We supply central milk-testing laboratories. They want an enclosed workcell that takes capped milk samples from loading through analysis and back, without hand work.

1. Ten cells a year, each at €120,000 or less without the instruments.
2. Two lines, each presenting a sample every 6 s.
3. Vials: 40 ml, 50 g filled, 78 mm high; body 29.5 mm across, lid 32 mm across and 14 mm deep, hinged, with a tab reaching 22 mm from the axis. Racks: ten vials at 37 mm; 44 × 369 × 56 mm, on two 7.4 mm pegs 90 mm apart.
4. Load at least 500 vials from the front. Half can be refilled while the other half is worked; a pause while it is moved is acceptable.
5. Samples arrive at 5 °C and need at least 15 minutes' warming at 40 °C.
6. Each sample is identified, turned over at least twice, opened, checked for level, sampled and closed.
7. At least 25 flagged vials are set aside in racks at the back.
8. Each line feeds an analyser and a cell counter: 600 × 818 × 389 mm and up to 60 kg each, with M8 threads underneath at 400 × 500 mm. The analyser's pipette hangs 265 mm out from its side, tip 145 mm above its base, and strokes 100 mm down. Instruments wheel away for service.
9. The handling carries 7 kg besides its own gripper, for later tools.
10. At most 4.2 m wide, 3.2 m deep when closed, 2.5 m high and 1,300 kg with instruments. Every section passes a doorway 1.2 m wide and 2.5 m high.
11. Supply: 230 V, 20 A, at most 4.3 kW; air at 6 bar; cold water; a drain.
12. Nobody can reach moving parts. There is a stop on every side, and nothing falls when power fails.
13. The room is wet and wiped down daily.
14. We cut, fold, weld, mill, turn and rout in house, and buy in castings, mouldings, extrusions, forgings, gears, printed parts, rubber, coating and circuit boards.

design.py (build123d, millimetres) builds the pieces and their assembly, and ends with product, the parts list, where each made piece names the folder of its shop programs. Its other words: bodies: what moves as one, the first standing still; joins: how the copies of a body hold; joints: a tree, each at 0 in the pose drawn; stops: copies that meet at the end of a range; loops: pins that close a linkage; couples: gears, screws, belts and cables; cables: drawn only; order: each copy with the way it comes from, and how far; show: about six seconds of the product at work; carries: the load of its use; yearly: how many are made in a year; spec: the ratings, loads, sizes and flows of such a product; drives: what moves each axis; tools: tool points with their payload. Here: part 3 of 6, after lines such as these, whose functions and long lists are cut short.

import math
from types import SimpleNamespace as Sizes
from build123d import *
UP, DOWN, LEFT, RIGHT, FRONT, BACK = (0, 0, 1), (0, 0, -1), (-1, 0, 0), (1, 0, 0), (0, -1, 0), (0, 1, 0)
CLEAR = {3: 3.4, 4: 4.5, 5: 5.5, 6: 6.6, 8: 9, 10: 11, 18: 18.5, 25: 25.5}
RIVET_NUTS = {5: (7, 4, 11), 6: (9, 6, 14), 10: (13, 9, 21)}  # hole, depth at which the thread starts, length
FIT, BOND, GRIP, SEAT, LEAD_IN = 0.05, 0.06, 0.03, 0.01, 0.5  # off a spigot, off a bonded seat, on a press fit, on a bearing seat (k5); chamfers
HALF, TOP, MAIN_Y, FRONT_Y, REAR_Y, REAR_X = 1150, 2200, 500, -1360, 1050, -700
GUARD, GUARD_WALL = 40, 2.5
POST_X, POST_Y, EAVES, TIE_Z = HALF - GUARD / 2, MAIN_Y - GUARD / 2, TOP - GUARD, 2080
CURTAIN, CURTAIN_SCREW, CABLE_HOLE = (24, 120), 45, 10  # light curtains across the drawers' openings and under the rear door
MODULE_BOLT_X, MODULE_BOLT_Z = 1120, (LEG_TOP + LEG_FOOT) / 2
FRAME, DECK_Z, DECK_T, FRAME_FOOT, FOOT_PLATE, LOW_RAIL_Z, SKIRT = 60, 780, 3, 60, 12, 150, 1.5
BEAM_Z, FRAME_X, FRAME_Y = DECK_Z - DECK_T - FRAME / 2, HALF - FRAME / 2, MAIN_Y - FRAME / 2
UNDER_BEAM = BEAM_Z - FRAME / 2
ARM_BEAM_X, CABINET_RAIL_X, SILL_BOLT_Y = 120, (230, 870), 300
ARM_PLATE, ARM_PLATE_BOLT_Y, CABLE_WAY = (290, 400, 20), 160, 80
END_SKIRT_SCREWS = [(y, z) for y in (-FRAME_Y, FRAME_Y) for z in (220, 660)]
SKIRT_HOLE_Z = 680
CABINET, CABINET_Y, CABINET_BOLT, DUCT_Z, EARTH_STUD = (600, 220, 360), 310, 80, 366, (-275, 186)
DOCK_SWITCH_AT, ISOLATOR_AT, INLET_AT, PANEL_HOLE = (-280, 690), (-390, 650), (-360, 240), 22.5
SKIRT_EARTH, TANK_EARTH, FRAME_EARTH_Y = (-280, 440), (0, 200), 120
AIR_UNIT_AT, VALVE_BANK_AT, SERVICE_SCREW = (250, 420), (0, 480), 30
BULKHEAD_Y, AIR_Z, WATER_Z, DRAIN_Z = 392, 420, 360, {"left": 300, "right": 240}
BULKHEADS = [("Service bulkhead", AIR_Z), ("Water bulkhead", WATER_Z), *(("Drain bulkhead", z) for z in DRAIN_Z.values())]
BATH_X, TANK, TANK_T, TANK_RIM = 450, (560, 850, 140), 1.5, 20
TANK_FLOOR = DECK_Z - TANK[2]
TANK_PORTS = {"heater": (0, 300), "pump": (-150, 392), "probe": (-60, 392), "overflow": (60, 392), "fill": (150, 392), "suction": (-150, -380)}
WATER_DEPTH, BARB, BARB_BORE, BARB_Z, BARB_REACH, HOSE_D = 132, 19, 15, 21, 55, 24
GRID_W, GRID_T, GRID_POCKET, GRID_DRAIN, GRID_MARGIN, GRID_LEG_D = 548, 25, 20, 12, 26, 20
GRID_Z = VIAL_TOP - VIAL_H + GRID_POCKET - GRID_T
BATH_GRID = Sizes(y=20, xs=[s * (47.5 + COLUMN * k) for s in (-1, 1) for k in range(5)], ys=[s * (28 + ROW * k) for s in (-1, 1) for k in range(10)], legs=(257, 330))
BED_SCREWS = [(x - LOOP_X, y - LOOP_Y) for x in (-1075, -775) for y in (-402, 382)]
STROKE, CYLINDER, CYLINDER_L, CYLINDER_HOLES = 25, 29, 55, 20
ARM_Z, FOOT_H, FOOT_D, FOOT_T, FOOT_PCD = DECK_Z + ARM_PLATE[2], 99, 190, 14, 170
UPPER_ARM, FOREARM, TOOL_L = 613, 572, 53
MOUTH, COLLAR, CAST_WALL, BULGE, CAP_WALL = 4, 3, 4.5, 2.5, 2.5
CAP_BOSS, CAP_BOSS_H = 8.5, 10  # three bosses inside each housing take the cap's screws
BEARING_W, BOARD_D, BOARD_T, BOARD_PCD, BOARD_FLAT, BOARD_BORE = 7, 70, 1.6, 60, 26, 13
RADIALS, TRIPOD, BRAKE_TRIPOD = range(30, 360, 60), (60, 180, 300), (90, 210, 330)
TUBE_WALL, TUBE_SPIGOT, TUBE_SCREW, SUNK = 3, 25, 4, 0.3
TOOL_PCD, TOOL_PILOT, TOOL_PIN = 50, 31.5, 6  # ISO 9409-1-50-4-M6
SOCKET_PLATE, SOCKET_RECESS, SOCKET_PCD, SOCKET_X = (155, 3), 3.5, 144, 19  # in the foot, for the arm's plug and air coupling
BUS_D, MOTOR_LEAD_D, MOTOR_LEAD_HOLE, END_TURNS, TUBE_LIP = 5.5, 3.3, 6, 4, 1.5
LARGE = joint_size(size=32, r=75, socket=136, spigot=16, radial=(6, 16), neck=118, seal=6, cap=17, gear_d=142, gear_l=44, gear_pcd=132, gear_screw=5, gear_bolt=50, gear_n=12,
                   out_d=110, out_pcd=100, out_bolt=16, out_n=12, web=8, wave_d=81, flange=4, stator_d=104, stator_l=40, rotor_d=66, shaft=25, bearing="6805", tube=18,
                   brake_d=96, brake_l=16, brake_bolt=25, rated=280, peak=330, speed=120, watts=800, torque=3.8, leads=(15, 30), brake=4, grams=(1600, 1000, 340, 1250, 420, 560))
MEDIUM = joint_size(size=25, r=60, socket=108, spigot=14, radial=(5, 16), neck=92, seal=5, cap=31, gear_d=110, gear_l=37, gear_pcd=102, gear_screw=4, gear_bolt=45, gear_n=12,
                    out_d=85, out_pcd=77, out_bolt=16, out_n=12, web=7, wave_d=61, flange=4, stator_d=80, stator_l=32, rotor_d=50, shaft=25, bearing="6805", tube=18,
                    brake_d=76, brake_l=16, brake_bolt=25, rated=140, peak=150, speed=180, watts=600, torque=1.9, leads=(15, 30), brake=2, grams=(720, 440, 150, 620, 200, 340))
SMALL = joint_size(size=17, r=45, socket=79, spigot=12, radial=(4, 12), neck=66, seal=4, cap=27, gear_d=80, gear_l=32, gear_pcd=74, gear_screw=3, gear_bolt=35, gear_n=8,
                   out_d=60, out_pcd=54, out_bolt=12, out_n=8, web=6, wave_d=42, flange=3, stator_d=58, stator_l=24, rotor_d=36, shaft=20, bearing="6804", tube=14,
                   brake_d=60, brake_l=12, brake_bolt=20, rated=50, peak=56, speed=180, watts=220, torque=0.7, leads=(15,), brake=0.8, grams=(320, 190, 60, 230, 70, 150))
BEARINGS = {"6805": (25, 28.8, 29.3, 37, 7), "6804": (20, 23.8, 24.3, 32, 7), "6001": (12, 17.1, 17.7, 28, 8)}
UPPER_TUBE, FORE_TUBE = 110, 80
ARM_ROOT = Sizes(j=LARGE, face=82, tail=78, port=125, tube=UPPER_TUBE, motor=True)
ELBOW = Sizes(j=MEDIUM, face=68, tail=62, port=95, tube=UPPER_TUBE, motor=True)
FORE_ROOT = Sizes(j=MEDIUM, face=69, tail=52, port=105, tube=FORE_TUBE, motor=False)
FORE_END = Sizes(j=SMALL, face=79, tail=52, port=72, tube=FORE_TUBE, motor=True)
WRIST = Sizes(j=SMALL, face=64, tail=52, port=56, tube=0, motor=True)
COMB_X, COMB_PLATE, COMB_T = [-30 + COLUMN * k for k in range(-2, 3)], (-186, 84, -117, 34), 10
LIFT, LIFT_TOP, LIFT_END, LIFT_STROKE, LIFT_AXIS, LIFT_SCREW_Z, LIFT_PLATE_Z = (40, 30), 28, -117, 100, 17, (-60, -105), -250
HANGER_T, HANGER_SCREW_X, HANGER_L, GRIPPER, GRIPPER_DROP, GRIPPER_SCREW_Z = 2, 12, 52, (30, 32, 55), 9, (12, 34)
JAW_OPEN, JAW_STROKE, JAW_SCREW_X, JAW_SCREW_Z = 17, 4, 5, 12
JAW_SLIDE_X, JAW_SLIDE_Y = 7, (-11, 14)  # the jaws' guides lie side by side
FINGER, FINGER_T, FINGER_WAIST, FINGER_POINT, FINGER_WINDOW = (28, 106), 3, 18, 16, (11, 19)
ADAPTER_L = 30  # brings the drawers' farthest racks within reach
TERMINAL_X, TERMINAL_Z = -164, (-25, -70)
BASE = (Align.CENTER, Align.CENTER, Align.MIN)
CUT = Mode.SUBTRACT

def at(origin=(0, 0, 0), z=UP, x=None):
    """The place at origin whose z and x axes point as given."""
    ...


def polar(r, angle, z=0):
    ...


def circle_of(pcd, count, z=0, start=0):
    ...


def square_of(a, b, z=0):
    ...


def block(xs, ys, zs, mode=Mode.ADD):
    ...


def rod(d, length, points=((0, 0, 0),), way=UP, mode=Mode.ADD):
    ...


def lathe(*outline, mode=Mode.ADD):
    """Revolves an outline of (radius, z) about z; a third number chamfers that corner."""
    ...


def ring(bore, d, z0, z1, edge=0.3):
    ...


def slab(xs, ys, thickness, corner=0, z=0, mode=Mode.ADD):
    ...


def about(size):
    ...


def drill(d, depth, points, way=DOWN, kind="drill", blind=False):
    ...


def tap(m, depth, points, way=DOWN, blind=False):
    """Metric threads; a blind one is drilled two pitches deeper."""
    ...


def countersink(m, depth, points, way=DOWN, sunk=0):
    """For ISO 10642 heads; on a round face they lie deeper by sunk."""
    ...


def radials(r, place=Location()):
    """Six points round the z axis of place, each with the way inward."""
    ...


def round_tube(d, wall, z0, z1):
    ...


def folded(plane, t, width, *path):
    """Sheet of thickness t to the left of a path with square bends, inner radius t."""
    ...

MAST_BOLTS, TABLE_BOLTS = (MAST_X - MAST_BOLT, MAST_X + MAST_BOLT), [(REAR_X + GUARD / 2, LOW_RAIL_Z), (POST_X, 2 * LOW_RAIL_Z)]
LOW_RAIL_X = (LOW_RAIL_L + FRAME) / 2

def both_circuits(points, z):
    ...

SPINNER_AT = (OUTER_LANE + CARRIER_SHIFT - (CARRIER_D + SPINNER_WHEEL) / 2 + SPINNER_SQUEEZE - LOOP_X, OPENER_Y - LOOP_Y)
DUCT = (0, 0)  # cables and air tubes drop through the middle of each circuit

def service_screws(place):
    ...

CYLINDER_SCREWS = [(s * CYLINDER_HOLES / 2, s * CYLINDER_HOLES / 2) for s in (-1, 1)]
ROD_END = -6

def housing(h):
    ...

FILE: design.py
def make_wrist_housing():
    return housing(WRIST)


def arm_tube(d, length):
    with BuildPart() as tube:
        round_tube(d, TUBE_WALL, 0, length)
        for z in (TUBE_SPIGOT / 2, length - TUBE_SPIGOT / 2):
            for point, way in radials(d / 2, Pos(0, 0, z)):
                countersink(TUBE_SCREW, TUBE_WALL + 0.5, [point], way, SUNK)
    return tube.part


def make_upper_arm_tube():
    return arm_tube(UPPER_TUBE, UPPER_ARM - ARM_ROOT.port - ELBOW.port)


def make_forearm_tube():
    return arm_tube(FORE_TUBE, FOREARM - FORE_ROOT.port - FORE_END.port)


def make_arm_foot():
    j, r, recess = LARGE, LARGE.socket / 2, SOCKET_PLATE[0] / 2 + 0.5
    with BuildPart() as foot:
        lathe((r - 2, SOCKET_RECESS), (recess, SOCKET_RECESS), (recess, 0, LEAD_IN), (FOOT_D / 2, 0, LEAD_IN), (FOOT_D / 2, FOOT_T, 3), (j.r + 3, FOOT_T), (j.r, FOOT_T + 14), (j.r, FOOT_H, LEAD_IN),
              (r, FOOT_H, LEAD_IN), (r, FOOT_H - j.spigot - 1), (r - 2, FOOT_H - j.spigot - 1))
        drill(CLEAR[8], FOOT_T, circle_of(FOOT_PCD, 4, FOOT_T, 45))
        drill(6.1, FOOT_T, circle_of(FOOT_PCD, 2, FOOT_T))
        tap(4, 9, circle_of(SOCKET_PCD, 3, SOCKET_RECESS, 60), UP, blind=True)
        for point, way in radials(j.r, Pos(0, 0, FOOT_H - j.spigot / 2)):
            countersink(j.radial[0], j.r - r + 0.5, [point], way, SUNK)
    return foot.part


def make_socket_plate():
    d, t = SOCKET_PLATE
    with BuildPart() as plate:
        rod(d, t)
        drill(PANEL_HOLE, t, [(x, 0, t) for x in (-SOCKET_X, SOCKET_X)])
        countersink(4, t, circle_of(SOCKET_PCD, 3, t))
    return plate.part


def make_tool_flange():
    j, r = SMALL, SMALL.socket / 2
    with BuildPart() as flange:
        lathe((r, 0, LEAD_IN), (j.r, 0, LEAD_IN), (j.r, TOOL_L - 7, 3), (TOOL_PILOT, TOOL_L - 7), (TOOL_PILOT, TOOL_L, LEAD_IN), (TOOL_PILOT / 2, TOOL_L, LEAD_IN),
              (TOOL_PILOT / 2, TOOL_L - 6), (12, TOOL_L - 6), (12, TOOL_L - 12), (r, TOOL_L - 12))
        tap(6, 12, circle_of(TOOL_PCD, 4, TOOL_L, 45))  # ISO 9409-1-50-4-M6
        drill(TOOL_PIN, 12, [(TOOL_PCD / 2, 0, TOOL_L)], kind="ream")
        drill(12, j.r - r + 1.5, [(0, j.r, 30)], FRONT)  # cable and air tube to the gripper
        for point, way in radials(j.r, Pos(0, 0, j.spigot / 2)):
            countersink(j.radial[0], j.r - r + 0.5, [point], way, SUNK)
    return flange.part


def output_flange(j):
    """Its neck, on which the seal runs, is a sleeve that centres it on the circular spline; the cable tube seats against the lip in its middle."""
    spigot, pocket, sleeve_r = (j.socket - FIT) / 2, j.out_pcd / 2 + j.gear_screw + 1, (j.out_d + FIT) / 2
    seat, lip, floor, end = (j.tube + BOND) / 2, j.tube / 2 - 1, j.output + j.web, j.gear_top + 2
    with BuildPart() as flange:
        lathe((seat, j.output, LEAD_IN), (sleeve_r, j.output), (sleeve_r, end, LEAD_IN), (j.neck / 2, end, LEAD_IN), (j.neck / 2, -COLLAR), (j.r, -COLLAR, 0.3), (j.r, 0, 0.3), (spigot, 0),
              (spigot, j.spigot, LEAD_IN), (pocket, j.spigot, LEAD_IN), (pocket, floor), (lip, floor, 0.3), (lip, floor - TUBE_LIP), (seat, floor - TUBE_LIP))
        drill(CLEAR[j.gear_screw], j.web, circle_of(j.out_pcd, j.out_n, floor))
        for point, way in radials(spigot, Pos(0, 0, j.spigot / 2)):
            tap(j.radial[0], spigot - pocket + 0.3, [point], way)
    return flange.part


def motor_case(j):
    bore, seat, rim = j.stator_d / 2, BEARINGS[j.bearing][3] / 2, (j.gear_d - FIT) / 2
    with BuildPart() as case:
        lathe((seat - 2, j.case_end), (j.case_r, j.case_end, LEAD_IN), (j.case_r, j.shoulder), (rim, j.shoulder, LEAD_IN), (rim, j.front, 0.3), (bore, j.front, LEAD_IN), (bore, j.stator_end),
              (bore - 2, j.stator_end), (bore - 2, j.rear), (seat, j.rear, LEAD_IN), (seat, j.rear - BEARING_W - 0.3), (seat - 2, j.rear - BEARING_W - 0.3))
        drill(CLEAR[j.gear_screw], j.flange, circle_of(j.gear_pcd, j.gear_n, j.front, 180 / j.gear_n))
        tap(3, 7, [polar(j.brake_d / 2 - 4, a, j.case_end) for a in BRAKE_TRIPOD], UP, blind=True)
        for a in j.leads:
            drill(MOTOR_LEAD_HOLE, 5.5, [polar(j.case_r, a, (j.rear + j.stator_end) / 2)], polar(-1, a))  # motor leads
    return case.part


def bearing_shield(j):
    seat, rim, spigot, hub = BEARINGS[j.bearing][3] / 2, (j.gear_d - FIT) / 2, (j.stator_d - FIT) / 2, j.front - BEARING_W
    with BuildPart() as shield:
        lathe((seat, hub, LEAD_IN), (seat + 3, hub, LEAD_IN), (seat + 3, j.front - 2), (spigot, j.front - 2, LEAD_IN), (spigot, j.front), (rim, j.front, LEAD_IN), (rim, j.gear_end, 0.3),
              (seat - 2, j.gear_end), (seat - 2, j.front), (seat, j.front))
        drill(CLEAR[j.gear_screw], j.flange, circle_of(j.gear_pcd, j.gear_n, j.gear_end, 180 / j.gear_n))
    return shield.part


def rotor_shaft(j):
    bore, stub, seat, body = j.tube / 2 + 0.5, (j.stub + GRIP) / 2, (j.shaft + SEAT) / 2, j.shaft / 2 + 1.75
    with BuildPart() as shaft:
        lathe((bore, j.brake_end - 3.5), (stub, j.brake_end - 3.5, LEAD_IN), (stub, j.case_end - 1), (seat, j.case_end - 1, 0.3), (seat, j.rear), (body, j.rear, 0.3), (body, j.front - BEARING_W, 0.3),
              (seat, j.front - BEARING_W), (seat, j.gear_end + 5, 0.3), (stub, j.gear_end + 5), (stub, j.wave_top, LEAD_IN), (bore, j.wave_top))
    return shaft.part


def cable_tube(j):
    with BuildPart() as tube:
        round_tube(j.tube, 1, j.head_end + 1, j.output + j.web - TUBE_LIP)
    return tube.part


def joint_cap(j, height):
    """Its rim is z = 0."""
    screws = [polar(j.r - CAP_BOSS / 2, a) for a in TRIPOD]
    with BuildPart() as cap:
        Cone(j.r, j.r - 5, height, align=BASE)
        fillet(cap.edges().sort_by(Axis.Z)[-1], 5)
        with BuildPart(mode=CUT) as hollow:
            Cone(j.r - CAP_WALL, j.r - 5 - CAP_WALL + 0.5, height - CAP_WALL, align=BASE)
            fillet(hollow.edges().sort_by(Axis.Z)[-1], 3)
            with PolarLocations(j.r, 3, TRIPOD[0]):
                Box(CAP_BOSS + 11, 11, height, align=BASE, mode=CUT)
        with PolarLocations(j.r, 3, TRIPOD[0]), Locations((0, 0, 3)):
            Box(CAP_BOSS, 6.6, height, align=BASE, mode=CUT)
        rod(6.6, height, [(x, y, 3) for x, y, _ in screws], mode=CUT)
        rod(CLEAR[3] + 0.2, 3, screws, mode=CUT)
    return cap.part


def make_output_flange_32():
    return output_flange(LARGE)


def make_output_flange_25():
    return output_flange(MEDIUM)


def make_output_flange_17():
    return output_flange(SMALL)


def make_motor_case_32():
    return motor_case(LARGE)


def make_motor_case_25():
    return motor_case(MEDIUM)


def make_motor_case_17():
    return motor_case(SMALL)


def make_bearing_shield_32():
    return bearing_shield(LARGE)


def make_bearing_shield_25():
    return bearing_shield(MEDIUM)


def make_bearing_shield_17():
    return bearing_shield(SMALL)


def make_rotor_shaft_32():
    return rotor_shaft(LARGE)


def make_rotor_shaft_25():
    return rotor_shaft(MEDIUM)


def make_rotor_shaft_17():
    return rotor_shaft(SMALL)


def make_cable_tube_32():
    return cable_tube(LARGE)


def make_cable_tube_25():
    return cable_tube(MEDIUM)


def make_cable_tube_17():
    return cable_tube(SMALL)


def make_joint_cap_32():
    return joint_cap(LARGE, LARGE.cap)


def make_joint_cap_25():
    return joint_cap(MEDIUM, MEDIUM.cap)


def make_joint_cap_17():
    return joint_cap(SMALL, SMALL.cap)


def make_forearm_cap():
    return joint_cap(MEDIUM, 12)


def make_driver_board():
    with BuildPart() as board:
        with BuildSketch():
            Circle(BOARD_D / 2)
            split(bisect_by=Plane.YZ.offset(BOARD_FLAT), keep=Keep.BOTTOM)  # cables pass the flat
            Circle(BOARD_BORE / 2, mode=CUT)
            with Locations(*(polar(BOARD_PCD / 2, a) for a in TRIPOD)):
                Circle(1.6, mode=CUT)
        extrude(amount=BOARD_T)
    return board.part


def make_flexspline(j):
    """The reducer's fixed part: flexspline and outer race of the crossed-roller bearing"""
    r, middle = j.out_d / 2, (j.gear_top + j.gear_end) / 2
    with BuildPart() as part:
        lathe((j.shaft / 2 + 4, j.gear_end), (j.gear_d / 2 - 0.02, j.gear_end, LEAD_IN), (j.gear_d / 2 - 0.02, j.gear_top, LEAD_IN), (r + 0.3, j.gear_top), (r + 0.3, middle + 2.8),
              (r + 3.05, middle), (r + 0.3, middle - 2.8), (r + 0.3, j.gear_end + 2), (j.shaft / 2 + 4, j.gear_end + 2))
        drill(CLEAR[j.gear_screw], j.gear_top - j.gear_end, circle_of(j.gear_pcd, j.gear_n, j.gear_top, 180 / j.gear_n))
    return part.part


def make_circular_spline(j):
    """The reducer's output, with the inner race"""
    r, middle, bore = j.out_d / 2, (j.gear_top + j.gear_end) / 2, (j.wave_d + 1) / 2
    with BuildPart() as part:
        lathe((bore, j.gear_end + 3), (r, j.gear_end + 3), (r, middle - 3), (r + 3, middle), (r, middle + 3), (r, j.output, 0.3), (bore, j.output, LEAD_IN))
        tap(j.gear_screw, j.out_bolt - j.web + 2, circle_of(j.out_pcd, j.out_n, j.output))
    return part.part


def make_wave_generator(j):
    with BuildPart() as part:
        ring(j.stub, j.wave_d, j.gear_end + 5, j.wave_top)
        rod(j.shaft + 8, 2.5, [(0, 0, j.gear_end + 2.5)])
        rod(j.shaft + 1, 2.5, [(0, 0, j.gear_end + 2.5)], mode=CUT)
    return part.part


def make_stator(j):
    bore, r, low, high = j.rotor_d / 2 + 0.6, (j.stator_d - BOND) / 2, j.stator_end + END_TURNS, j.stator_top - END_TURNS
    with BuildPart() as stator:
        lathe((bore + 2, j.stator_end), (r, j.stator_end, LEAD_IN), (r, j.stator_top, LEAD_IN), (bore + 2, j.stator_top), (bore + 2, high), (bore, high), (bore, low), (bore + 2, low))
        with PolarLocations(j.rotor_d / 2, 12), Locations((0, 0, j.stator_end)):
            Box(6, 2, j.stator_l, align=BASE, mode=CUT)
    return stator.part


def make_rotor(j):
    with BuildPart() as rotor:
        ring(j.shaft + 3.5 + BOND, j.rotor_d, j.stator_end + END_TURNS, j.stator_top - END_TURNS)
    return rotor.part


def make_brake(j):
    """Its spigot centres it in the motor case, and its recess centres the read head."""
    r, hub, pilot, recess = j.brake_d / 2, j.stub / 2 + 3.3, (BEARINGS[j.bearing][3] - FIT) / 2 - 2, j.shaft / 2 + 9
    with BuildPart() as brake:
        lathe((hub, j.case_end + 1.5), (pilot, j.case_end + 1.5, 0.3), (pilot, j.case_end), (r, j.case_end), (r, j.brake_end, LEAD_IN), (recess, j.brake_end, 0.3), (recess, j.brake_end + 1.5),
              (hub, j.brake_end + 1.5), (hub, j.case_end - 5.3), (r - 7, j.case_end - 5.3), (r - 7, j.case_end - 2.7), (hub, j.case_end - 2.7))
        drill(CLEAR[3], j.brake_l, [polar(r - 4, a, j.case_end) for a in BRAKE_TRIPOD])
    return brake.part


def make_brake_disc(j):
    r, hub = j.brake_d / 2 - 8, j.stub / 2 + 3
    with BuildPart() as disc:
        lathe((j.stub / 2, j.case_end - 1, 0.3), (hub, j.case_end - 1), (hub, j.case_end - 3), (r, j.case_end - 3), (r, j.case_end - 5), (hub, j.case_end - 5), (hub, j.brake_end + 1), (j.stub / 2, j.brake_end + 1))
    return disc.part


def make_motor_ring(j):
    with BuildPart() as code:
        ring(j.stub, j.shaft + 8, j.brake_end - 3.5, j.brake_end - 0.5)
    return code.part


def make_output_ring(j):
    """Seats on the cable tube's end and shields its edge; its hub runs in the read head's bush."""
    seat, lip, hub, r, top = (j.tube + BOND) / 2, j.tube / 2 - 1, j.tube / 2 + 1.5, j.shaft / 2 + 4, j.brake_end - 4.5
    with BuildPart() as code:
        lathe((lip, j.head_end, LEAD_IN), (hub, j.head_end, 0.3), (hub, top - 3), (r, top - 3), (r, top), (seat, top, 0.3), (seat, j.head_end + 1), (lip, j.head_end + 1))
    return code.part


def make_read_head(j):
    """Reads both rings, guides the cable tube's free end in a bush, and carries the board on three posts"""
    posts = [polar(BOARD_PCD / 2, a, j.board) for a in TRIPOD]
    with BuildPart() as head:
        rod(max(j.brake_d, BOARD_PCD + 8), 3, [(0, 0, j.brake_end)], DOWN)
        block((j.brake_d / 2 - 4, j.r), about(j.brake_d + 10), (j.brake_end - 3, j.brake_end), CUT)
        ring(j.tube, j.shaft + 18 - FIT, j.head_end, j.brake_end + 1)
        rod(6, 14, posts)
        rod(j.shaft + 9, 9, [(0, 0, j.head_end + 3)], mode=CUT)
        rod(j.tube + 3.04, 3, [(0, 0, j.head_end)], mode=CUT)
        drill(CLEAR[3], 3, [polar(j.brake_d / 2 - 4, a, j.brake_end) for a in BRAKE_TRIPOD])
        tap(3, 8, posts, UP)
    return head.part


def make_lip_seal(j):
    z0, z1, r = j.seal_top - j.seal, j.seal_top, j.gear_d / 2 + 0.02
    with BuildPart() as seal:
        lathe((r, z0, 0.3), (r, z1), (j.neck / 2 + 1, z1), (j.neck / 2, z1 - 2), (j.neck / 2 + 2, z1 - 2.5), (j.neck / 2 + 2.5, z1 - 1.2), (r - 2, z1 - 1.2), (r - 2, z0))
    return seal.part


# ======== Gripper ========
def make_comb_plate():
    """Seen from the front; its back, on the gripper adapter, is z = 0."""
    x0, x1, z0, z1 = COMB_PLATE
    with BuildPart() as plate:
        slab((x0, x1), (z0, z1), COMB_T, 6)
        drill(TOOL_PILOT, COMB_T, [(0, 0, COMB_T)], kind="bore")
        drill(TOOL_PIN + 0.1, COMB_T, [(0, TOOL_PCD / 2, COMB_T)])
        countersink(6, COMB_T, circle_of(TOOL_PCD, 4, COMB_T, 45))
        drill(CLEAR[4], COMB_T, [(x, z, COMB_T) for x in COMB_X for z in LIFT_SCREW_Z] + [(TERMINAL_X, z, COMB_T) for z in TERMINAL_Z])
    return plate.part

def make_centring_ring():
    with BuildPart() as pilot:
        ring(24, TOOL_PILOT - FIT, -6, ADAPTER_L + 8, LEAD_IN)
    return pilot.part


def make_gripper_adapter():
    with BuildPart() as adapter:  # ISO 9409-1-50-4-M6 on both faces
        ring(TOOL_PILOT, 2 * TOOL_PILOT, 0, ADAPTER_L, LEAD_IN)
        drill(CLEAR[6], ADAPTER_L, circle_of(TOOL_PCD, 4, ADAPTER_L, 45))
        drill(TOOL_PIN + 0.2, ADAPTER_L, [(TOOL_PCD / 2, 0, ADAPTER_L)])
    return adapter.part


def make_lift_cylinder():
    """Its piston's axis is z; its back, on the comb plate, is toward +y."""
    w, d = LIFT
    with BuildPart() as body:
        slab(about(w), (LIFT_AXIS - d, LIFT_AXIS), LIFT_TOP - LIFT_END, 3, LIFT_END)
        for z in (-45, LIFT_END + 12):
            block(about(14), (LIFT_AXIS - d - 12, LIFT_AXIS - d), (z - 7, z + 11))  # a pilot check valve in each port holds the column when the air is dumped
        rod(8.05, LIFT_TOP - LIFT_END, [(x, 0, LIFT_END) for x in (-13, 13)], mode=CUT)
        rod(6.05, 8, [(0, 0, LIFT_END)], mode=CUT)
        rod(12.05, LIFT_STROKE + 8, [(0, 0, LIFT_END + 8)], mode=CUT)
        tap(4, 8, [(0, LIFT_AXIS, z) for z in LIFT_SCREW_Z], FRONT)
    return body.part


def make_lift_rods():
    with BuildPart() as rods:
        slab(about(LIFT[0]), about(24), 10, 3, LIFT_PLATE_Z)
        rod(8, 200, [(x, 0, LIFT_PLATE_Z + 10) for x in (-13, 13)])
        rod(6, LIFT_END - LIFT_PLATE_Z, [(0, 0, LIFT_PLATE_Z + 10)])
        rod(12, 8, [(0, 0, LIFT_END + 8)])
        tap(4, 8, [(x, 0, LIFT_PLATE_Z) for x in (-HANGER_SCREW_X, HANGER_SCREW_X)], UP)
    return rods.part


def make_gripper_hanger():
    t, back = HANGER_T, GRIPPER[1] / 2 + HANGER_T
    with BuildPart() as hanger:
        folded(Plane.YZ, t, LIFT[0] - 4, (back, -HANGER_L), (back, 0), (-12, 0))
        drill(CLEAR[4], t, [(x, 0, 0) for x in (-HANGER_SCREW_X, HANGER_SCREW_X)])
        drill(CLEAR[4], t, [(0, back, -GRIPPER_DROP - z) for z in GRIPPER_SCREW_Z], FRONT)
    return hanger.part


def make_gripper_body():
    """Its underside is z = 0."""
    w, d, h = GRIPPER
    with BuildPart() as body:
        slab(about(w), about(d), h, 3)
        rod(9, 7, [(w / 2, 0, h - 20)], RIGHT)
        for s in (-1, 1):
            for width, zs in ((6.05, (0, 3)), (11.05, (3, 9.05))):
                block([s * JAW_SLIDE_X + x for x in about(width)], (s * (JAW_SLIDE_Y[0] - JAW_STROKE), s * JAW_SLIDE_Y[1]), zs, CUT)
        tap(4, 8, [(0, d / 2, h - z) for z in GRIPPER_SCREW_Z], FRONT)
    return body.part


def make_gripper_jaw():
    with BuildPart() as jaw:
        for width, ys, zs in ((11, JAW_SLIDE_Y, (3, 9)), (6, JAW_SLIDE_Y, (1, 3)), (6, (JAW_OPEN - 8, JAW_SLIDE_Y[1]), (-0.05, 1))):
            block([JAW_SLIDE_X + x for x in about(width)], ys, zs)
        block(about(20), (JAW_OPEN - 8, JAW_OPEN), (-20, -0.05))
        tap(3, 8, [(x, JAW_OPEN, -JAW_SCREW_Z) for x in (-JAW_SCREW_X, JAW_SCREW_X)], FRONT)
    return jaw.part


def make_finger():
    """Its point passes between the vials and turns a tab or hinge that is in its way aside; the window's sides centre the lid, and its lower edge lies under the lid's rim."""
    (w, l), (slot, high), waist = FINGER, FINGER_WINDOW, FINGER_WAIST / 2
    sill = FINGER_POINT - l
    half = [(1, -l), (waist, sill), (waist, sill + high + 4), (w / 2, sill + high + 24), (w / 2, 0)]
    with BuildPart() as finger:
        with BuildSketch() as outline:
            Polygon(*half, *((-x, y) for x, y in half[::-1]), align=None)
            fillet(outline.vertices().group_by(Axis.Y)[0], 1)
            fillet([v for v in outline.vertices() if v.Y > sill - 1], 3)
        extrude(amount=FINGER_T)
        slab(about(slot), (sill, sill + high), FINGER_T, 2, mode=CUT)
        drill(CLEAR[3], FINGER_T, [(x, 5 - JAW_SCREW_Z, FINGER_T) for x in (-JAW_SCREW_X, JAW_SCREW_X)])
    return finger.part


def make_valve_terminal():
    with BuildPart() as terminal:
        block(about(40), (-88, -8), (0, 18))
        for k in range(10):
            block((-18, 18), (-87.5 + 8 * k, -80.5 + 8 * k), (18, 40))
        tap(4, 8, [(0, z, 0) for z in TERMINAL_Z], UP)
    return terminal.part


# ======== Standard parts ========
def make_cap_screw(m, length):
    with BuildPart() as screw:
        rod({3: 5.5, 4: 7, 5: 8.5, 6: 10, 8: 13, 10: 16}[m], m)
        rod(m, length, way=DOWN)
    return screw.part


def make_button_screw(m, length):
    r = {3: 2.85, 4: 3.8, 5: 4.75, 6: 5.25, 8: 7}[m]
    with BuildPart() as screw:
        lathe((0, -length), (m / 2, -length), (m / 2, 0), (r, 0), (r * 0.9, 0.22 * m), (r * 0.4, 0.55 * m), (0, 0.55 * m))
    return screw.part


def make_sunk_screw(m, length):
    with BuildPart() as screw:
        lathe((0, -length), (m / 2, -length), (m / 2, -0.62 * m), (1.12 * m, 0), (0, 0))
    return screw.part


NUTS, WASHERS = {8: (13, 6.8), 10: (16, 8.4), 16: (24, 14.8)}, {6: (6.4, 12, 1.6), 8: (8.4, 16, 1.6), 10: (10.5, 20, 2)}


def make_nut(m):
    across, height = NUTS[m]
    with BuildPart() as nut:
        with BuildSketch():
            RegularPolygon(across / 2, 6, major_radius=False)
            Circle(m / 2, mode=CUT)
        extrude(amount=height)
    return nut.part


def make_washer(bore, d, t):
    with BuildPart() as washer:
        rod(d, t)
        rod(bore, t, mode=CUT)
    return washer.part


def make_rivet_nut(m):
    """Flush with z = 0. Its thin head and the bulge that setting raises behind the wall are left off"""
    hole, start, length = RIVET_NUTS[m]
    with BuildPart() as nut:
        rod(hole + 0.04, length, way=DOWN)
        rod(CLEAR[m], start, way=DOWN, mode=CUT)
        tap(m, length - start, [(0, 0, -start)])
    return nut.part


def make_dowel(d, length):
    with BuildPart() as pin:
        lathe((0, 0), (d / 2, 0, 0.6), (d / 2, length, 0.6), (0, length))
    return pin.part


GROMMETS = {6: (5, 1.1), 10: (5, 1.1), 12: (6.5, 1.1), 16: (6.5, 1.1), 20: (5, 1.1), 24: (6, 1.3), 30: (5, 1.1)}  # hole: length and wall


def make_grommet(hole):
    r, (length, wall) = hole / 2, GROMMETS[hole]
    with BuildPart() as grommet:
        lathe((r - wall, -1), (r + 0.7, -1), (r + 0.7, 0), (r + 0.15, 0), (r + 0.15, length, 0.3), (r - wall, length))
    return grommet.part


def make_bearing_ring(number, outer):
    sizes = BEARINGS[number]
    with BuildPart() as race:
        ring(*(sizes[2:4] if outer else sizes[:2]), 0, sizes[4])
    return race.part


# ======== Where each copy goes, what holds it, and in which order ========
PLACES, SPOTS, BODIES, THREADS = {}, {}, {"frame": []}, {}
JOINS, JOINTS, STOPS, LOOPS, COUPLES, DRIVES, TOOLS, CABLES, ORDER = [], [], [], [], [], [], [], [], []
HERE, HALF_TURN, ALONG_Y = Location(), Rot(0, 0, 180), Rot(0, 0, 90)
SIDES = {"left": HERE, "right": HALF_TURN}


def rounded(vector):
    return [round(v, 4) for v in vector]


class Bench:
    """Pieces that go together in one frame of reference; a named bench builds its group aside."""

    def __init__(self, place=HERE, body="frame", name=None, steps=None):
        self.place, self.body, self.name = place, body, name
        self.steps = [] if name else ORDER if steps is None else steps

    def within(self, place=HERE, body=None):
        return Bench(self.place * place, body or self.body, steps=self.steps)

    def spot(self, *point):
        return rounded((self.place * Pos(*point)).position)

    def way(self, vector):
        return rounded((self.place * Pos(vector)).position - self.place.position)

    def copy(self, piece, place=HERE, body=None):
        PLACES.setdefault(piece, []).append(self.place * place)
        name = f"{piece}-{len(PLACES[piece])}"
        SPOTS[name] = self.place * place
        BODIES.setdefault(body or self.body, []).append(name)
        return name

    def step(self, names, way, travel):
        """A list of moves in place of a way is the path from its place outward."""
        self.steps.append({"put": names, "path": [self.way(move) for move in way]} if isinstance(way, list) else {"put": names, "from": self.way(way), "travel": travel})

    def several(self, piece, places, way=UP, travel=100, body=None, **joins):
        names = [self.copy(piece, place, body) for place in places]
        self.step(names, way, travel)
        for kind, others in joins.items():
            JOINS.extend([name, other, kind] for name in names for other in ([others] if isinstance(others, str) else others))
        return names

    def put(self, piece, place=HERE, way=UP, travel=100, body=None, **joins):
        return self.several(piece, [place], way, travel, body, **joins)[0]

    def unit(self, parts, way=UP, travel=100):
        """The parts of one bought unit, each as (piece, place, body)."""
        names = [self.copy(*part) for part in parts]
        self.step(names, way, travel)
        return names

    def fasteners(self, piece, points, out, travel, then, body=None):
        """then lists the further moves of their way out, where that isn't straight."""
        return self.several(piece, [at(p, out) for p in points], [Vector(out) * travel, *then] if then else out, travel, body)

    def screw(self, piece, points, out=UP, body=None, then=None, deep=0, dry=False):
        """Set with medium thread lock; dry in plastics that it would crack, and where they are often undone. deep is how far the head lies inside a hollow section."""
        return self.fasteners(piece if dry else piece + ", thread lock", points, out, int(piece.rpartition("x")[2]) + 2 + deep, then, body)

    def rivet_nuts(self, m, points, out, hosts, then=None):
        """Each is set in that one of the hosts whose axis is nearest."""
        def off_axis(nut, host):
            x, y, z = (SPOTS[host].inverse() * SPOTS[nut]).position
            return math.hypot(y, x if "post" in host or "leg" in host else z)

        for nut in self.fasteners(f"Rivet nut M{m}", points, out, RIVET_NUTS[m][2] + 6, then):
            JOINS.append([nut, min(hosts, key=lambda host: off_axis(nut, host)), "crimp"])

    def washer_and_nut(self, m, points):
        """On the underside."""
        self.several(f"Washer M{m}", [at(p, DOWN) for p in points], DOWN, 30)
        self.several(f"Nut M{m}, thread lock", [at((x, y, z - WASHERS[m][2]), DOWN) for x, y, z in points], DOWN, 30)

    def screw_round(self, piece, r, place, body=None):
        for point, way in radials(r - SUNK, place):
            self.screw(piece, [point], -way, body)

    def through_panel(self, piece, place, t, nut="Panel nut"):
        """A unit with a threaded neck, and its nut behind a panel of thickness t."""
        self.put(piece, place)
        self.put(nut, place * at((0, 0, -t), DOWN), DOWN, 60)

    def ties(self, points, out):
        """The upper screws between two modules, inside their posts."""
        self.fasteners("Washer M6", points, out, GUARD + 5, None)
        self.screw("Cap screw M6x20", [Vector(p) + Vector(out) * WASHERS[6][2] for p in points], out, deep=GUARD)

    def curtain(self, x, y, z, posts):
        """A light curtain between the inner faces of two posts, at -x and x."""
        for piece, s in (("Curtain sender", -1), ("Curtain receiver", 1)):
            face = self.within(at((s * x, y, z), (-s, 0, 0), (0, -s, 0)))
            face.rivet_nuts(5, [(0, v, 0) for v in about(2 * CURTAIN_SCREW)], UP, posts)
            face.put(piece)
            face.screw("Cap screw M5x35", [(0, v, CURTAIN[0]) for v in about(2 * CURTAIN_SCREW)], dry=True)

    def install(self, group, way=UP, travel=100):
        ORDER.append({"group": group.name, "steps": group.steps})
        self.step(["@" + group.name], way, travel)

    def joint(self, name, kind, moves, point, axis, span=None, on=None, **more):
        JOINTS.append({"name": name, "type": kind, "on": on or self.body, "moves": moves, "at": self.spot(*point), "axis": self.way(axis), **({"range": span} if span else {}), **more})

    def points(self, *points, body=None):
        return [(body or self.body, Vector(self.spot(*p))) for p in points]


def drive(joint, by, rated, peak, speed, brake=False):
    DRIVES.append({"joint": joint, "by": by, "rated": rated, "peak": peak, "speed": speed, "brake": brake})


def stop_at_ends(joint, span, between):
    STOPS.extend({"joint": joint, "at": end, "between": between} for end in span)


def lay(d, finish, points):
    """A cable through (body, corner), each corner rounded to a little over three diameters."""
    ways = [(b[1] - a[1]) for a, b in zip(points, points[1:])]
    through = [[points[0][0], rounded(points[0][1]), rounded(ways[0].normalized())]]
    for (body, corner), a, b in zip(points[1:], ways, ways[1:]):
        back = min(3.3 * d * math.tan(math.radians(a.get_angle(b)) / 2), 0.49 * a.length, 0.49 * b.length)
        for side, w in ((-1, a.normalized()), (1, b.normalized())) if back > 1 else ((0, b.normalized()),):
            through.append([body, rounded(corner + w * side * back), rounded(w)])
    CABLES.append({"d": d, "finish": finish, "through": through + [[points[-1][0], rounded(points[-1][1]), rounded(ways[-1].normalized())]]})


CELL = Bench()
GREY, BLACK, BLUE, ORANGE, GREEN = "grey plastic", "black rubber", "blue plastic", "orange plastic", "green plastic"


TERMINALS, LOOM = {}, []  # the free screw terminals of each unit in the cabinet, and the cables that leave it


def terminal(unit, z=DUCT_Z):
    """From a unit's next free terminal to the level of the wiring duct between the two rails; the duct itself is left off"""
    x, y, face = TERMINALS[unit].pop(0)
    return CELL.points((x, y, face), (x, y, z))


def from_cabinet(unit, *points):
    """From a unit out through the brush strip, and on under the tanks; each cable takes the next place in the loom."""
    row, place = divmod(len(LOOM), 14)
    LOOM.append(unit)
    x, y, z = CABINET_RAIL_X[0] - 50 - 14 * row, CABINET_Y - 62 + 10.5 * place, DUCT_Z + 9 * (row - 1.5)
    start = terminal(unit, z)
    return start + CELL.points((start[0][1].X - 30, y, z), (x, y, z), (x, points[0][1], z), *points)


def lay_main_frame():
    b, leg_z = Bench(name="main frame"), (UNDER_BEAM + FRAME_FOOT + FOOT_PLATE) / 2
    spots = [(x, y) for y in (-FRAME_Y, FRAME_Y) for x in (-FRAME_X, 0, FRAME_X)]
    longs = [b.put("Long beam", turn * Pos(0, -FRAME_Y, BEAM_Z)) for turn in SIDES.values()]
    ends = [b.put("End beam", turn * Pos(FRAME_X, 0, BEAM_Z) * ALONG_Y, (side, 0, 0), weld=longs) for side, turn in zip((1, -1), SIDES.values())]
    arms = b.several("Arm beam", [Pos(x, 0, BEAM_Z) * ALONG_Y for x in (-ARM_BEAM_X, ARM_BEAM_X)], weld=longs)
    for x, beam in zip((-ARM_BEAM_X, ARM_BEAM_X), arms):
        b.several("Beam sleeve", [Pos(x, y, UNDER_BEAM) for y in (-ARM_PLATE_BOLT_Y, ARM_PLATE_BOLT_Y)], weld=beam)  # TIG, dressed flush
    legs = [b.put("Corner leg" if x else "Centre leg", Pos(x, y, leg_z) * (HALF_TURN if x < 0 else HERE), DOWN, weld=longs[y > 0]) for x, y in spots]
    plates = [b.put("Foot plate", Pos(x, y, FRAME_FOOT), DOWN, weld=leg) for (x, y), leg in zip(spots, legs)]
    rails = {}
    for k in (0, 1, 3, 4):
        x, y = (spots[k][0] + spots[k + 1][0]) / 2, spots[k][1]
        rails[k] = b.put("Mast rail" if k == 3 else "Low rail", Pos(x, y, LOW_RAIL_Z), (0, y / FRAME_Y, 0), weld=legs[k:k + 2])
    for k in (0, 2):
        b.put("End rail", Pos(spots[k][0], 0, LOW_RAIL_Z) * ALONG_Y, (k - 1, 0, 0), weld=[legs[k], legs[k + 3]])
    bearers = b.several("Cabinet rail", [Pos(x, 0, LOW_RAIL_Z) * ALONG_Y for x in CABINET_RAIL_X], DOWN, weld=[rails[1], rails[4]])
    b.put("Earth stud", Pos(CABINET_RAIL_X[0], FRAME_EARTH_Y, LOW_RAIL_Z + FRAME / 2), travel=20, weld=bearers[0])
    for k in (0, 1, 3):
        x, side = (spots[k][0] + spots[k + 1][0]) / 2, spots[k][1] / FRAME_Y
        b.put("Skirt", at((x, side * (MAIN_Y - 8), 0), (0, side, 0), (-side, 0, 0)), (0, side, 0), weld=[rails[k], longs[side > 0]])
    deck = b.put("Deck", Pos(0, 0, DECK_Z - DECK_T), weld=longs + ends + arms)  # stitch welds, TIG
    for s in (-1, 1):
        b.rivet_nuts(5, [(s * HALF, y, z) for y, z in END_SKIRT_SCREWS], (s, 0, 0), legs)
    b.rivet_nuts(10, [(x, -MAIN_Y, MODULE_BOLT_Z) for x in (-MODULE_BOLT_X, MODULE_BOLT_X)], FRONT, legs)
    b.rivet_nuts(10, [(x, MAIN_Y, z) for x, z in TABLE_BOLTS], BACK, [rails[3], legs[5]])
    b.rivet_nuts(6, [(x, MAIN_Y, z) for x in MAST_BOLTS for z in (LOW_RAIL_Z, BEAM_Z)], BACK, [rails[3], longs[1]])
    b.rivet_nuts(6, [(x, CABINET_Y + y, LOW_RAIL_Z + FRAME / 2) for x in CABINET_RAIL_X for y in (-CABINET_BOLT, CABINET_BOLT)], UP, bearers)
    b.rivet_nuts(6, square_of(POST_X, SILL_BOLT_Y, DECK_Z - DECK_T), UP, ends)
    b.rivet_nuts(6, both_circuits(BED_SCREWS, DECK_Z), UP, [deck])
    b.several("Nut M16", [at((x, y, FRAME_FOOT), DOWN) for x, y in spots], DOWN)  # locks the foot and carries the leg
    b.several("Levelling foot", [Pos(x, y) for x, y in spots], DOWN)
    b.several("Grommet 30", [at(p, DOWN) for p in both_circuits([DUCT], DECK_Z)], UP, 20, press=deck)
    b.several("Grommet 24", [at(p, DOWN) for p in both_circuits([SPINNER_AT], DECK_Z)], UP, 20, press=deck)  # seals round the spinner's motor
    CELL.install(b)
    for k, x in enumerate((-LOW_RAIL_X, LOW_RAIL_X), 1):
        CELL.put("Grommet 10", at((x, 8 - MAIN_Y - SKIRT, SKIRT_HOLE_Z), BACK), FRONT, 20, press=f"Skirt-{k}")
    CELL.put("Arm plate", Pos(0, 0, DECK_Z))
    CELL.screw("Countersunk screw M10x100", square_of(ARM_BEAM_X, ARM_PLATE_BOLT_Y, ARM_Z))
    CELL.washer_and_nut(10, square_of(ARM_BEAM_X, ARM_PLATE_BOLT_Y, UNDER_BEAM))
    return deck


DIN_UNITS = {"Breaker block": (108, 75, 90), "Safety controller": (68, 115, 100), "Contactor": (45, 85, 80), "Heater relay": (23, 105, 90), "Cell controller": (130, 95, 100),
             "Power supply 48 V": (125, 150, 125), "Power supply 24 V": (60, 120, 125), "Servo drive": (50, 130, 120), "Fuse block": (60, 70, 90), "Brake chopper": (70, 120, 120)}
CABINET_WIRES = [(BLACK, "Breaker block-1", ["Power supply 48 V-1", "Power supply 24 V-1", "Heater relay-1", "Heater relay-2"]),
                 (ORANGE, "Contactor-1", ["Power supply 48 V-1", "Contactor-2"]), (ORANGE, "Contactor-2", ["Fuse block-1", "Brake chopper-1"]),
                 (ORANGE, "Fuse block-1", ["Servo drive-1", "Servo drive-2"]), (BLUE, "Fuse block-1", ["Power supply 24 V-1", "Safety controller-1", "Cell controller-1"]),
                 (BLUE, "Safety controller-1", ["Contactor-1", "Contactor-2"]),
                 (GREY, "Cell controller-1", ["Safety controller-1", "Heater relay-1", "Heater relay-2", "Servo drive-1", "Servo drive-2", "Fuse block-1"])]
MAINS, CONTROLLER, SAFETY = "Breaker block-1", "Cell controller-1", "Safety controller-1"


def lay_cabinet():
    c = CELL.within(Pos(sum(CABINET_RAIL_X) / 2, CABINET_Y, LOW_RAIL_Z + FRAME / 2))
    cabinet = c.put("Control cabinet", way=BACK, travel=320)
    c.screw("Cap screw M6x16", square_of((CABINET_RAIL_X[1] - CABINET_RAIL_X[0]) / 2, CABINET_BOLT, 3))
    for z, row in ((260, ["Breaker block", "Contactor", "Contactor", "Safety controller", "Heater relay", "Heater relay", "Cell controller"]),
                   (100, ["Power supply 48 V", "Power supply 24 V", "Fuse block", "Servo drive", "Servo drive", "Brake chopper"])):
        x = -245
        for piece in row:
            w, d, h = DIN_UNITS[piece]
            unit = c.put(piece, Pos(x + w / 2, 9 - CABINET[1] / 2, z), BACK, 230, snap=cabinet)
            TERMINALS[unit] = [c.spot(x + u, y - CABINET[1] / 2, z + math.copysign(h / 2, CABINET[2] / 2 - z)) for y in range(25, d - 15, 15) for u in range(6, w - 5, 11)]
            x += w + 10
    for finish, source, loads in CABINET_WIRES:
        for load in loads:
            a, b = terminal(source), terminal(load)
            facing = abs(a[0][1].X - b[0][1].X) < 30
            lay(7 if finish in (BLACK, ORANGE) else 3, finish, [a[0], b[0]] if facing else a + CELL.points(((a[0][1].X + b[0][1].X) / 2, CABINET_Y - 25, DUCT_Z)) + b[::-1])
    lay(3, GREEN, terminal(MAINS) + c.points((EARTH_STUD[0], 20 - CABINET[1] / 2, EARTH_STUD[1])))
    lay(4, GREEN, from_cabinet(MAINS, *((CABINET_RAIL_X[0], FRAME_EARTH_Y, LOW_RAIL_Z + FRAME / 2 + z) for z in (70, 12))))
    c.put("Cabinet lid", way=BACK)
    c.screw("Button screw M5x8", [(x, CABINET[1] / 2 + 2, CABINET[2] / 2) for x in about(CABINET[0] - 20)], BACK, dry=True)


def lay_end_skirts():
    for piece, turn in (("Switch skirt", HERE), ("Service skirt", HALF_TURN)):
        b = Bench(turn * at((HALF, 0, 0), RIGHT, BACK), name=piece.lower())
        skirt = b.put(piece)
        if turn is HERE:
            b.put("Earth stud", at((*SKIRT_EARTH, 0), DOWN), DOWN, 20, weld=skirt)
            for unit, place in (("Main isolator", ISOLATOR_AT), ("Mains gland", INLET_AT)):
                b.through_panel(unit, Pos(*place, SKIRT), SKIRT)
        else:
            for unit, place in (("Air unit", AIR_UNIT_AT), ("Valve bank", VALVE_BANK_AT)):
                b.put(unit, at((*place, 0), DOWN, RIGHT), DOWN)
                b.screw("Button screw M5x8", [(y, z, SKIRT) for y, z in service_screws(place)])
            for unit, z in BULKHEADS:
                b.through_panel(unit, Pos(BULKHEAD_Y, z, SKIRT), SKIRT)
        b.through_panel("Dock switch", Pos(*DOCK_SWITCH_AT, SKIRT), SKIRT, "Dock locknut")
        on = CELL.within(b.place)
        on.install(b)
        on.screw("Button screw M5x12", [(y, z, SKIRT) for y, z in END_SKIRT_SCREWS], dry=True)


def lay_bath(side, deck):
    """Both tanks have their pump, probe, overflow and fill valve at the front."""
    x0, grid = (-BATH_X if side == "left" else BATH_X), BATH_GRID
    b = Bench(Pos(x0, 0, TANK_FLOOR) * HALF_TURN, name=side + " bath")
    tank = b.put("Bath tank", glue=deck)  # bedded in silicone
    for turn in SIDES.values():
        b.within(turn).put("Tank end", Pos(0, TANK[1] / 2), BACK, weld=tank)  # TIG, watertight
    b.several("Grid locator", [Pos(x, y - grid.y) * Rot(0, 0, math.degrees(math.atan2(y, x))) for x, y, _ in square_of(*grid.legs)], travel=160, weld=tank)
    b.put("Earth stud", at((*TANK_EARTH, -TANK_T), DOWN), DOWN, 20, weld=tank)
    for piece, port, inside in (("Bath heater", "heater", True), ("Bath probe", "probe", True), ("Overflow pipe", "overflow", True), ("Bath pump", "pump", False),
                                ("Suction fitting", "suction", False), ("Fill valve", "fill", False)):
        wet, dry = at((*TANK_PORTS[port], 0)), at((*TANK_PORTS[port], -TANK_T), DOWN, RIGHT)
        b.put(piece, wet if inside else dry, UP if inside else DOWN, 200)
        b.put("Tank locknut", dry if inside else wet, DOWN if inside else UP, 150)
    CELL.install(b, UP, 260)
    g = Bench(Pos(x0, grid.y, GRID_Z), name=side + " grid")
    plate = g.put("Bath grid")
    g.several("Short grid leg", [Pos(p) for p in square_of(*grid.legs)], DOWN, rests=tank)
    g.screw("Cap screw M8x45", square_of(*grid.legs, GRID_T), dry=True)
    CELL.install(g, UP, 160)
    CELL.within(g.place).several("Vial", [Pos(x, y, GRID_T - GRID_POCKET) for x in grid.xs for y in grid.ys], UP, 160, rests=plate)
    for d, port, z in ((8, "heater", -16), (5, "probe", -16), (5, "pump", -103), (5, "fill", -77)):
        x, y, top = b.spot(*TANK_PORTS[port], z)
        lay(d, GREY, from_cabinet(f"Heater relay-{1 + (side == 'right')}" if port == "heater" else CONTROLLER, (x, y, 480), (x, y, top)))
    x, y, top = b.spot(*TANK_EARTH, -TANK_T - 12)
    lay(4, GREEN, from_cabinet(MAINS, (x, y - 40, 420), (x, y, 580), (x, y, top)))
    lay(HOSE_D, BLACK, b.points(*((TANK_PORTS[port][0], TANK_PORTS[port][1] + s * (BARB_REACH - 8), -TANK_T - BARB_Z) for port, s in (("suction", 1), ("pump", -1)))))
    x, y, top = b.spot(*TANK_PORTS["overflow"], -37)
    lay(HOSE_D, BLACK, CELL.points((x, y, top), (x, y, DRAIN_Z[side]), (-HALF + 36, -BULKHEAD_Y, DRAIN_Z[side])))
    x, y, top = b.spot(*TANK_PORTS["fill"], -25)
    lay(10, BLUE, CELL.points((x, y + 17, top), (x, y + 70, top), (x, y + 70, WATER_Z), (-800, y + 70, WATER_Z), (-1000, -BULKHEAD_Y, WATER_Z), (-HALF + 18, -BULKHEAD_Y, WATER_Z)))


def lay_cylinder(b, name, place, tool, screw, screw_z):
    """A short air cylinder that moves its tool down and up."""
    on = b.within(place)
    pair = on.unit([("Station cylinder", HERE), ("Station piston rod", HERE, name)])
    on.screw("Cap screw M3x20", [(x, y, 16) for x, y in CYLINDER_SCREWS])
    on.tool = on.put(tool, Pos(0, 0, ROD_END), DOWN, 15, name)
    on.screw(screw, [(0, 0, ROD_END - screw_z)], DOWN, name)
    on.joint(name, "slide", name, (0, 0, 0), DOWN, [0, STROKE])
    stop_at_ends(name, (0, STROKE), pair)
    drive(name, pair, 90, 120, 100, True)  # its check valves hold it
    return on
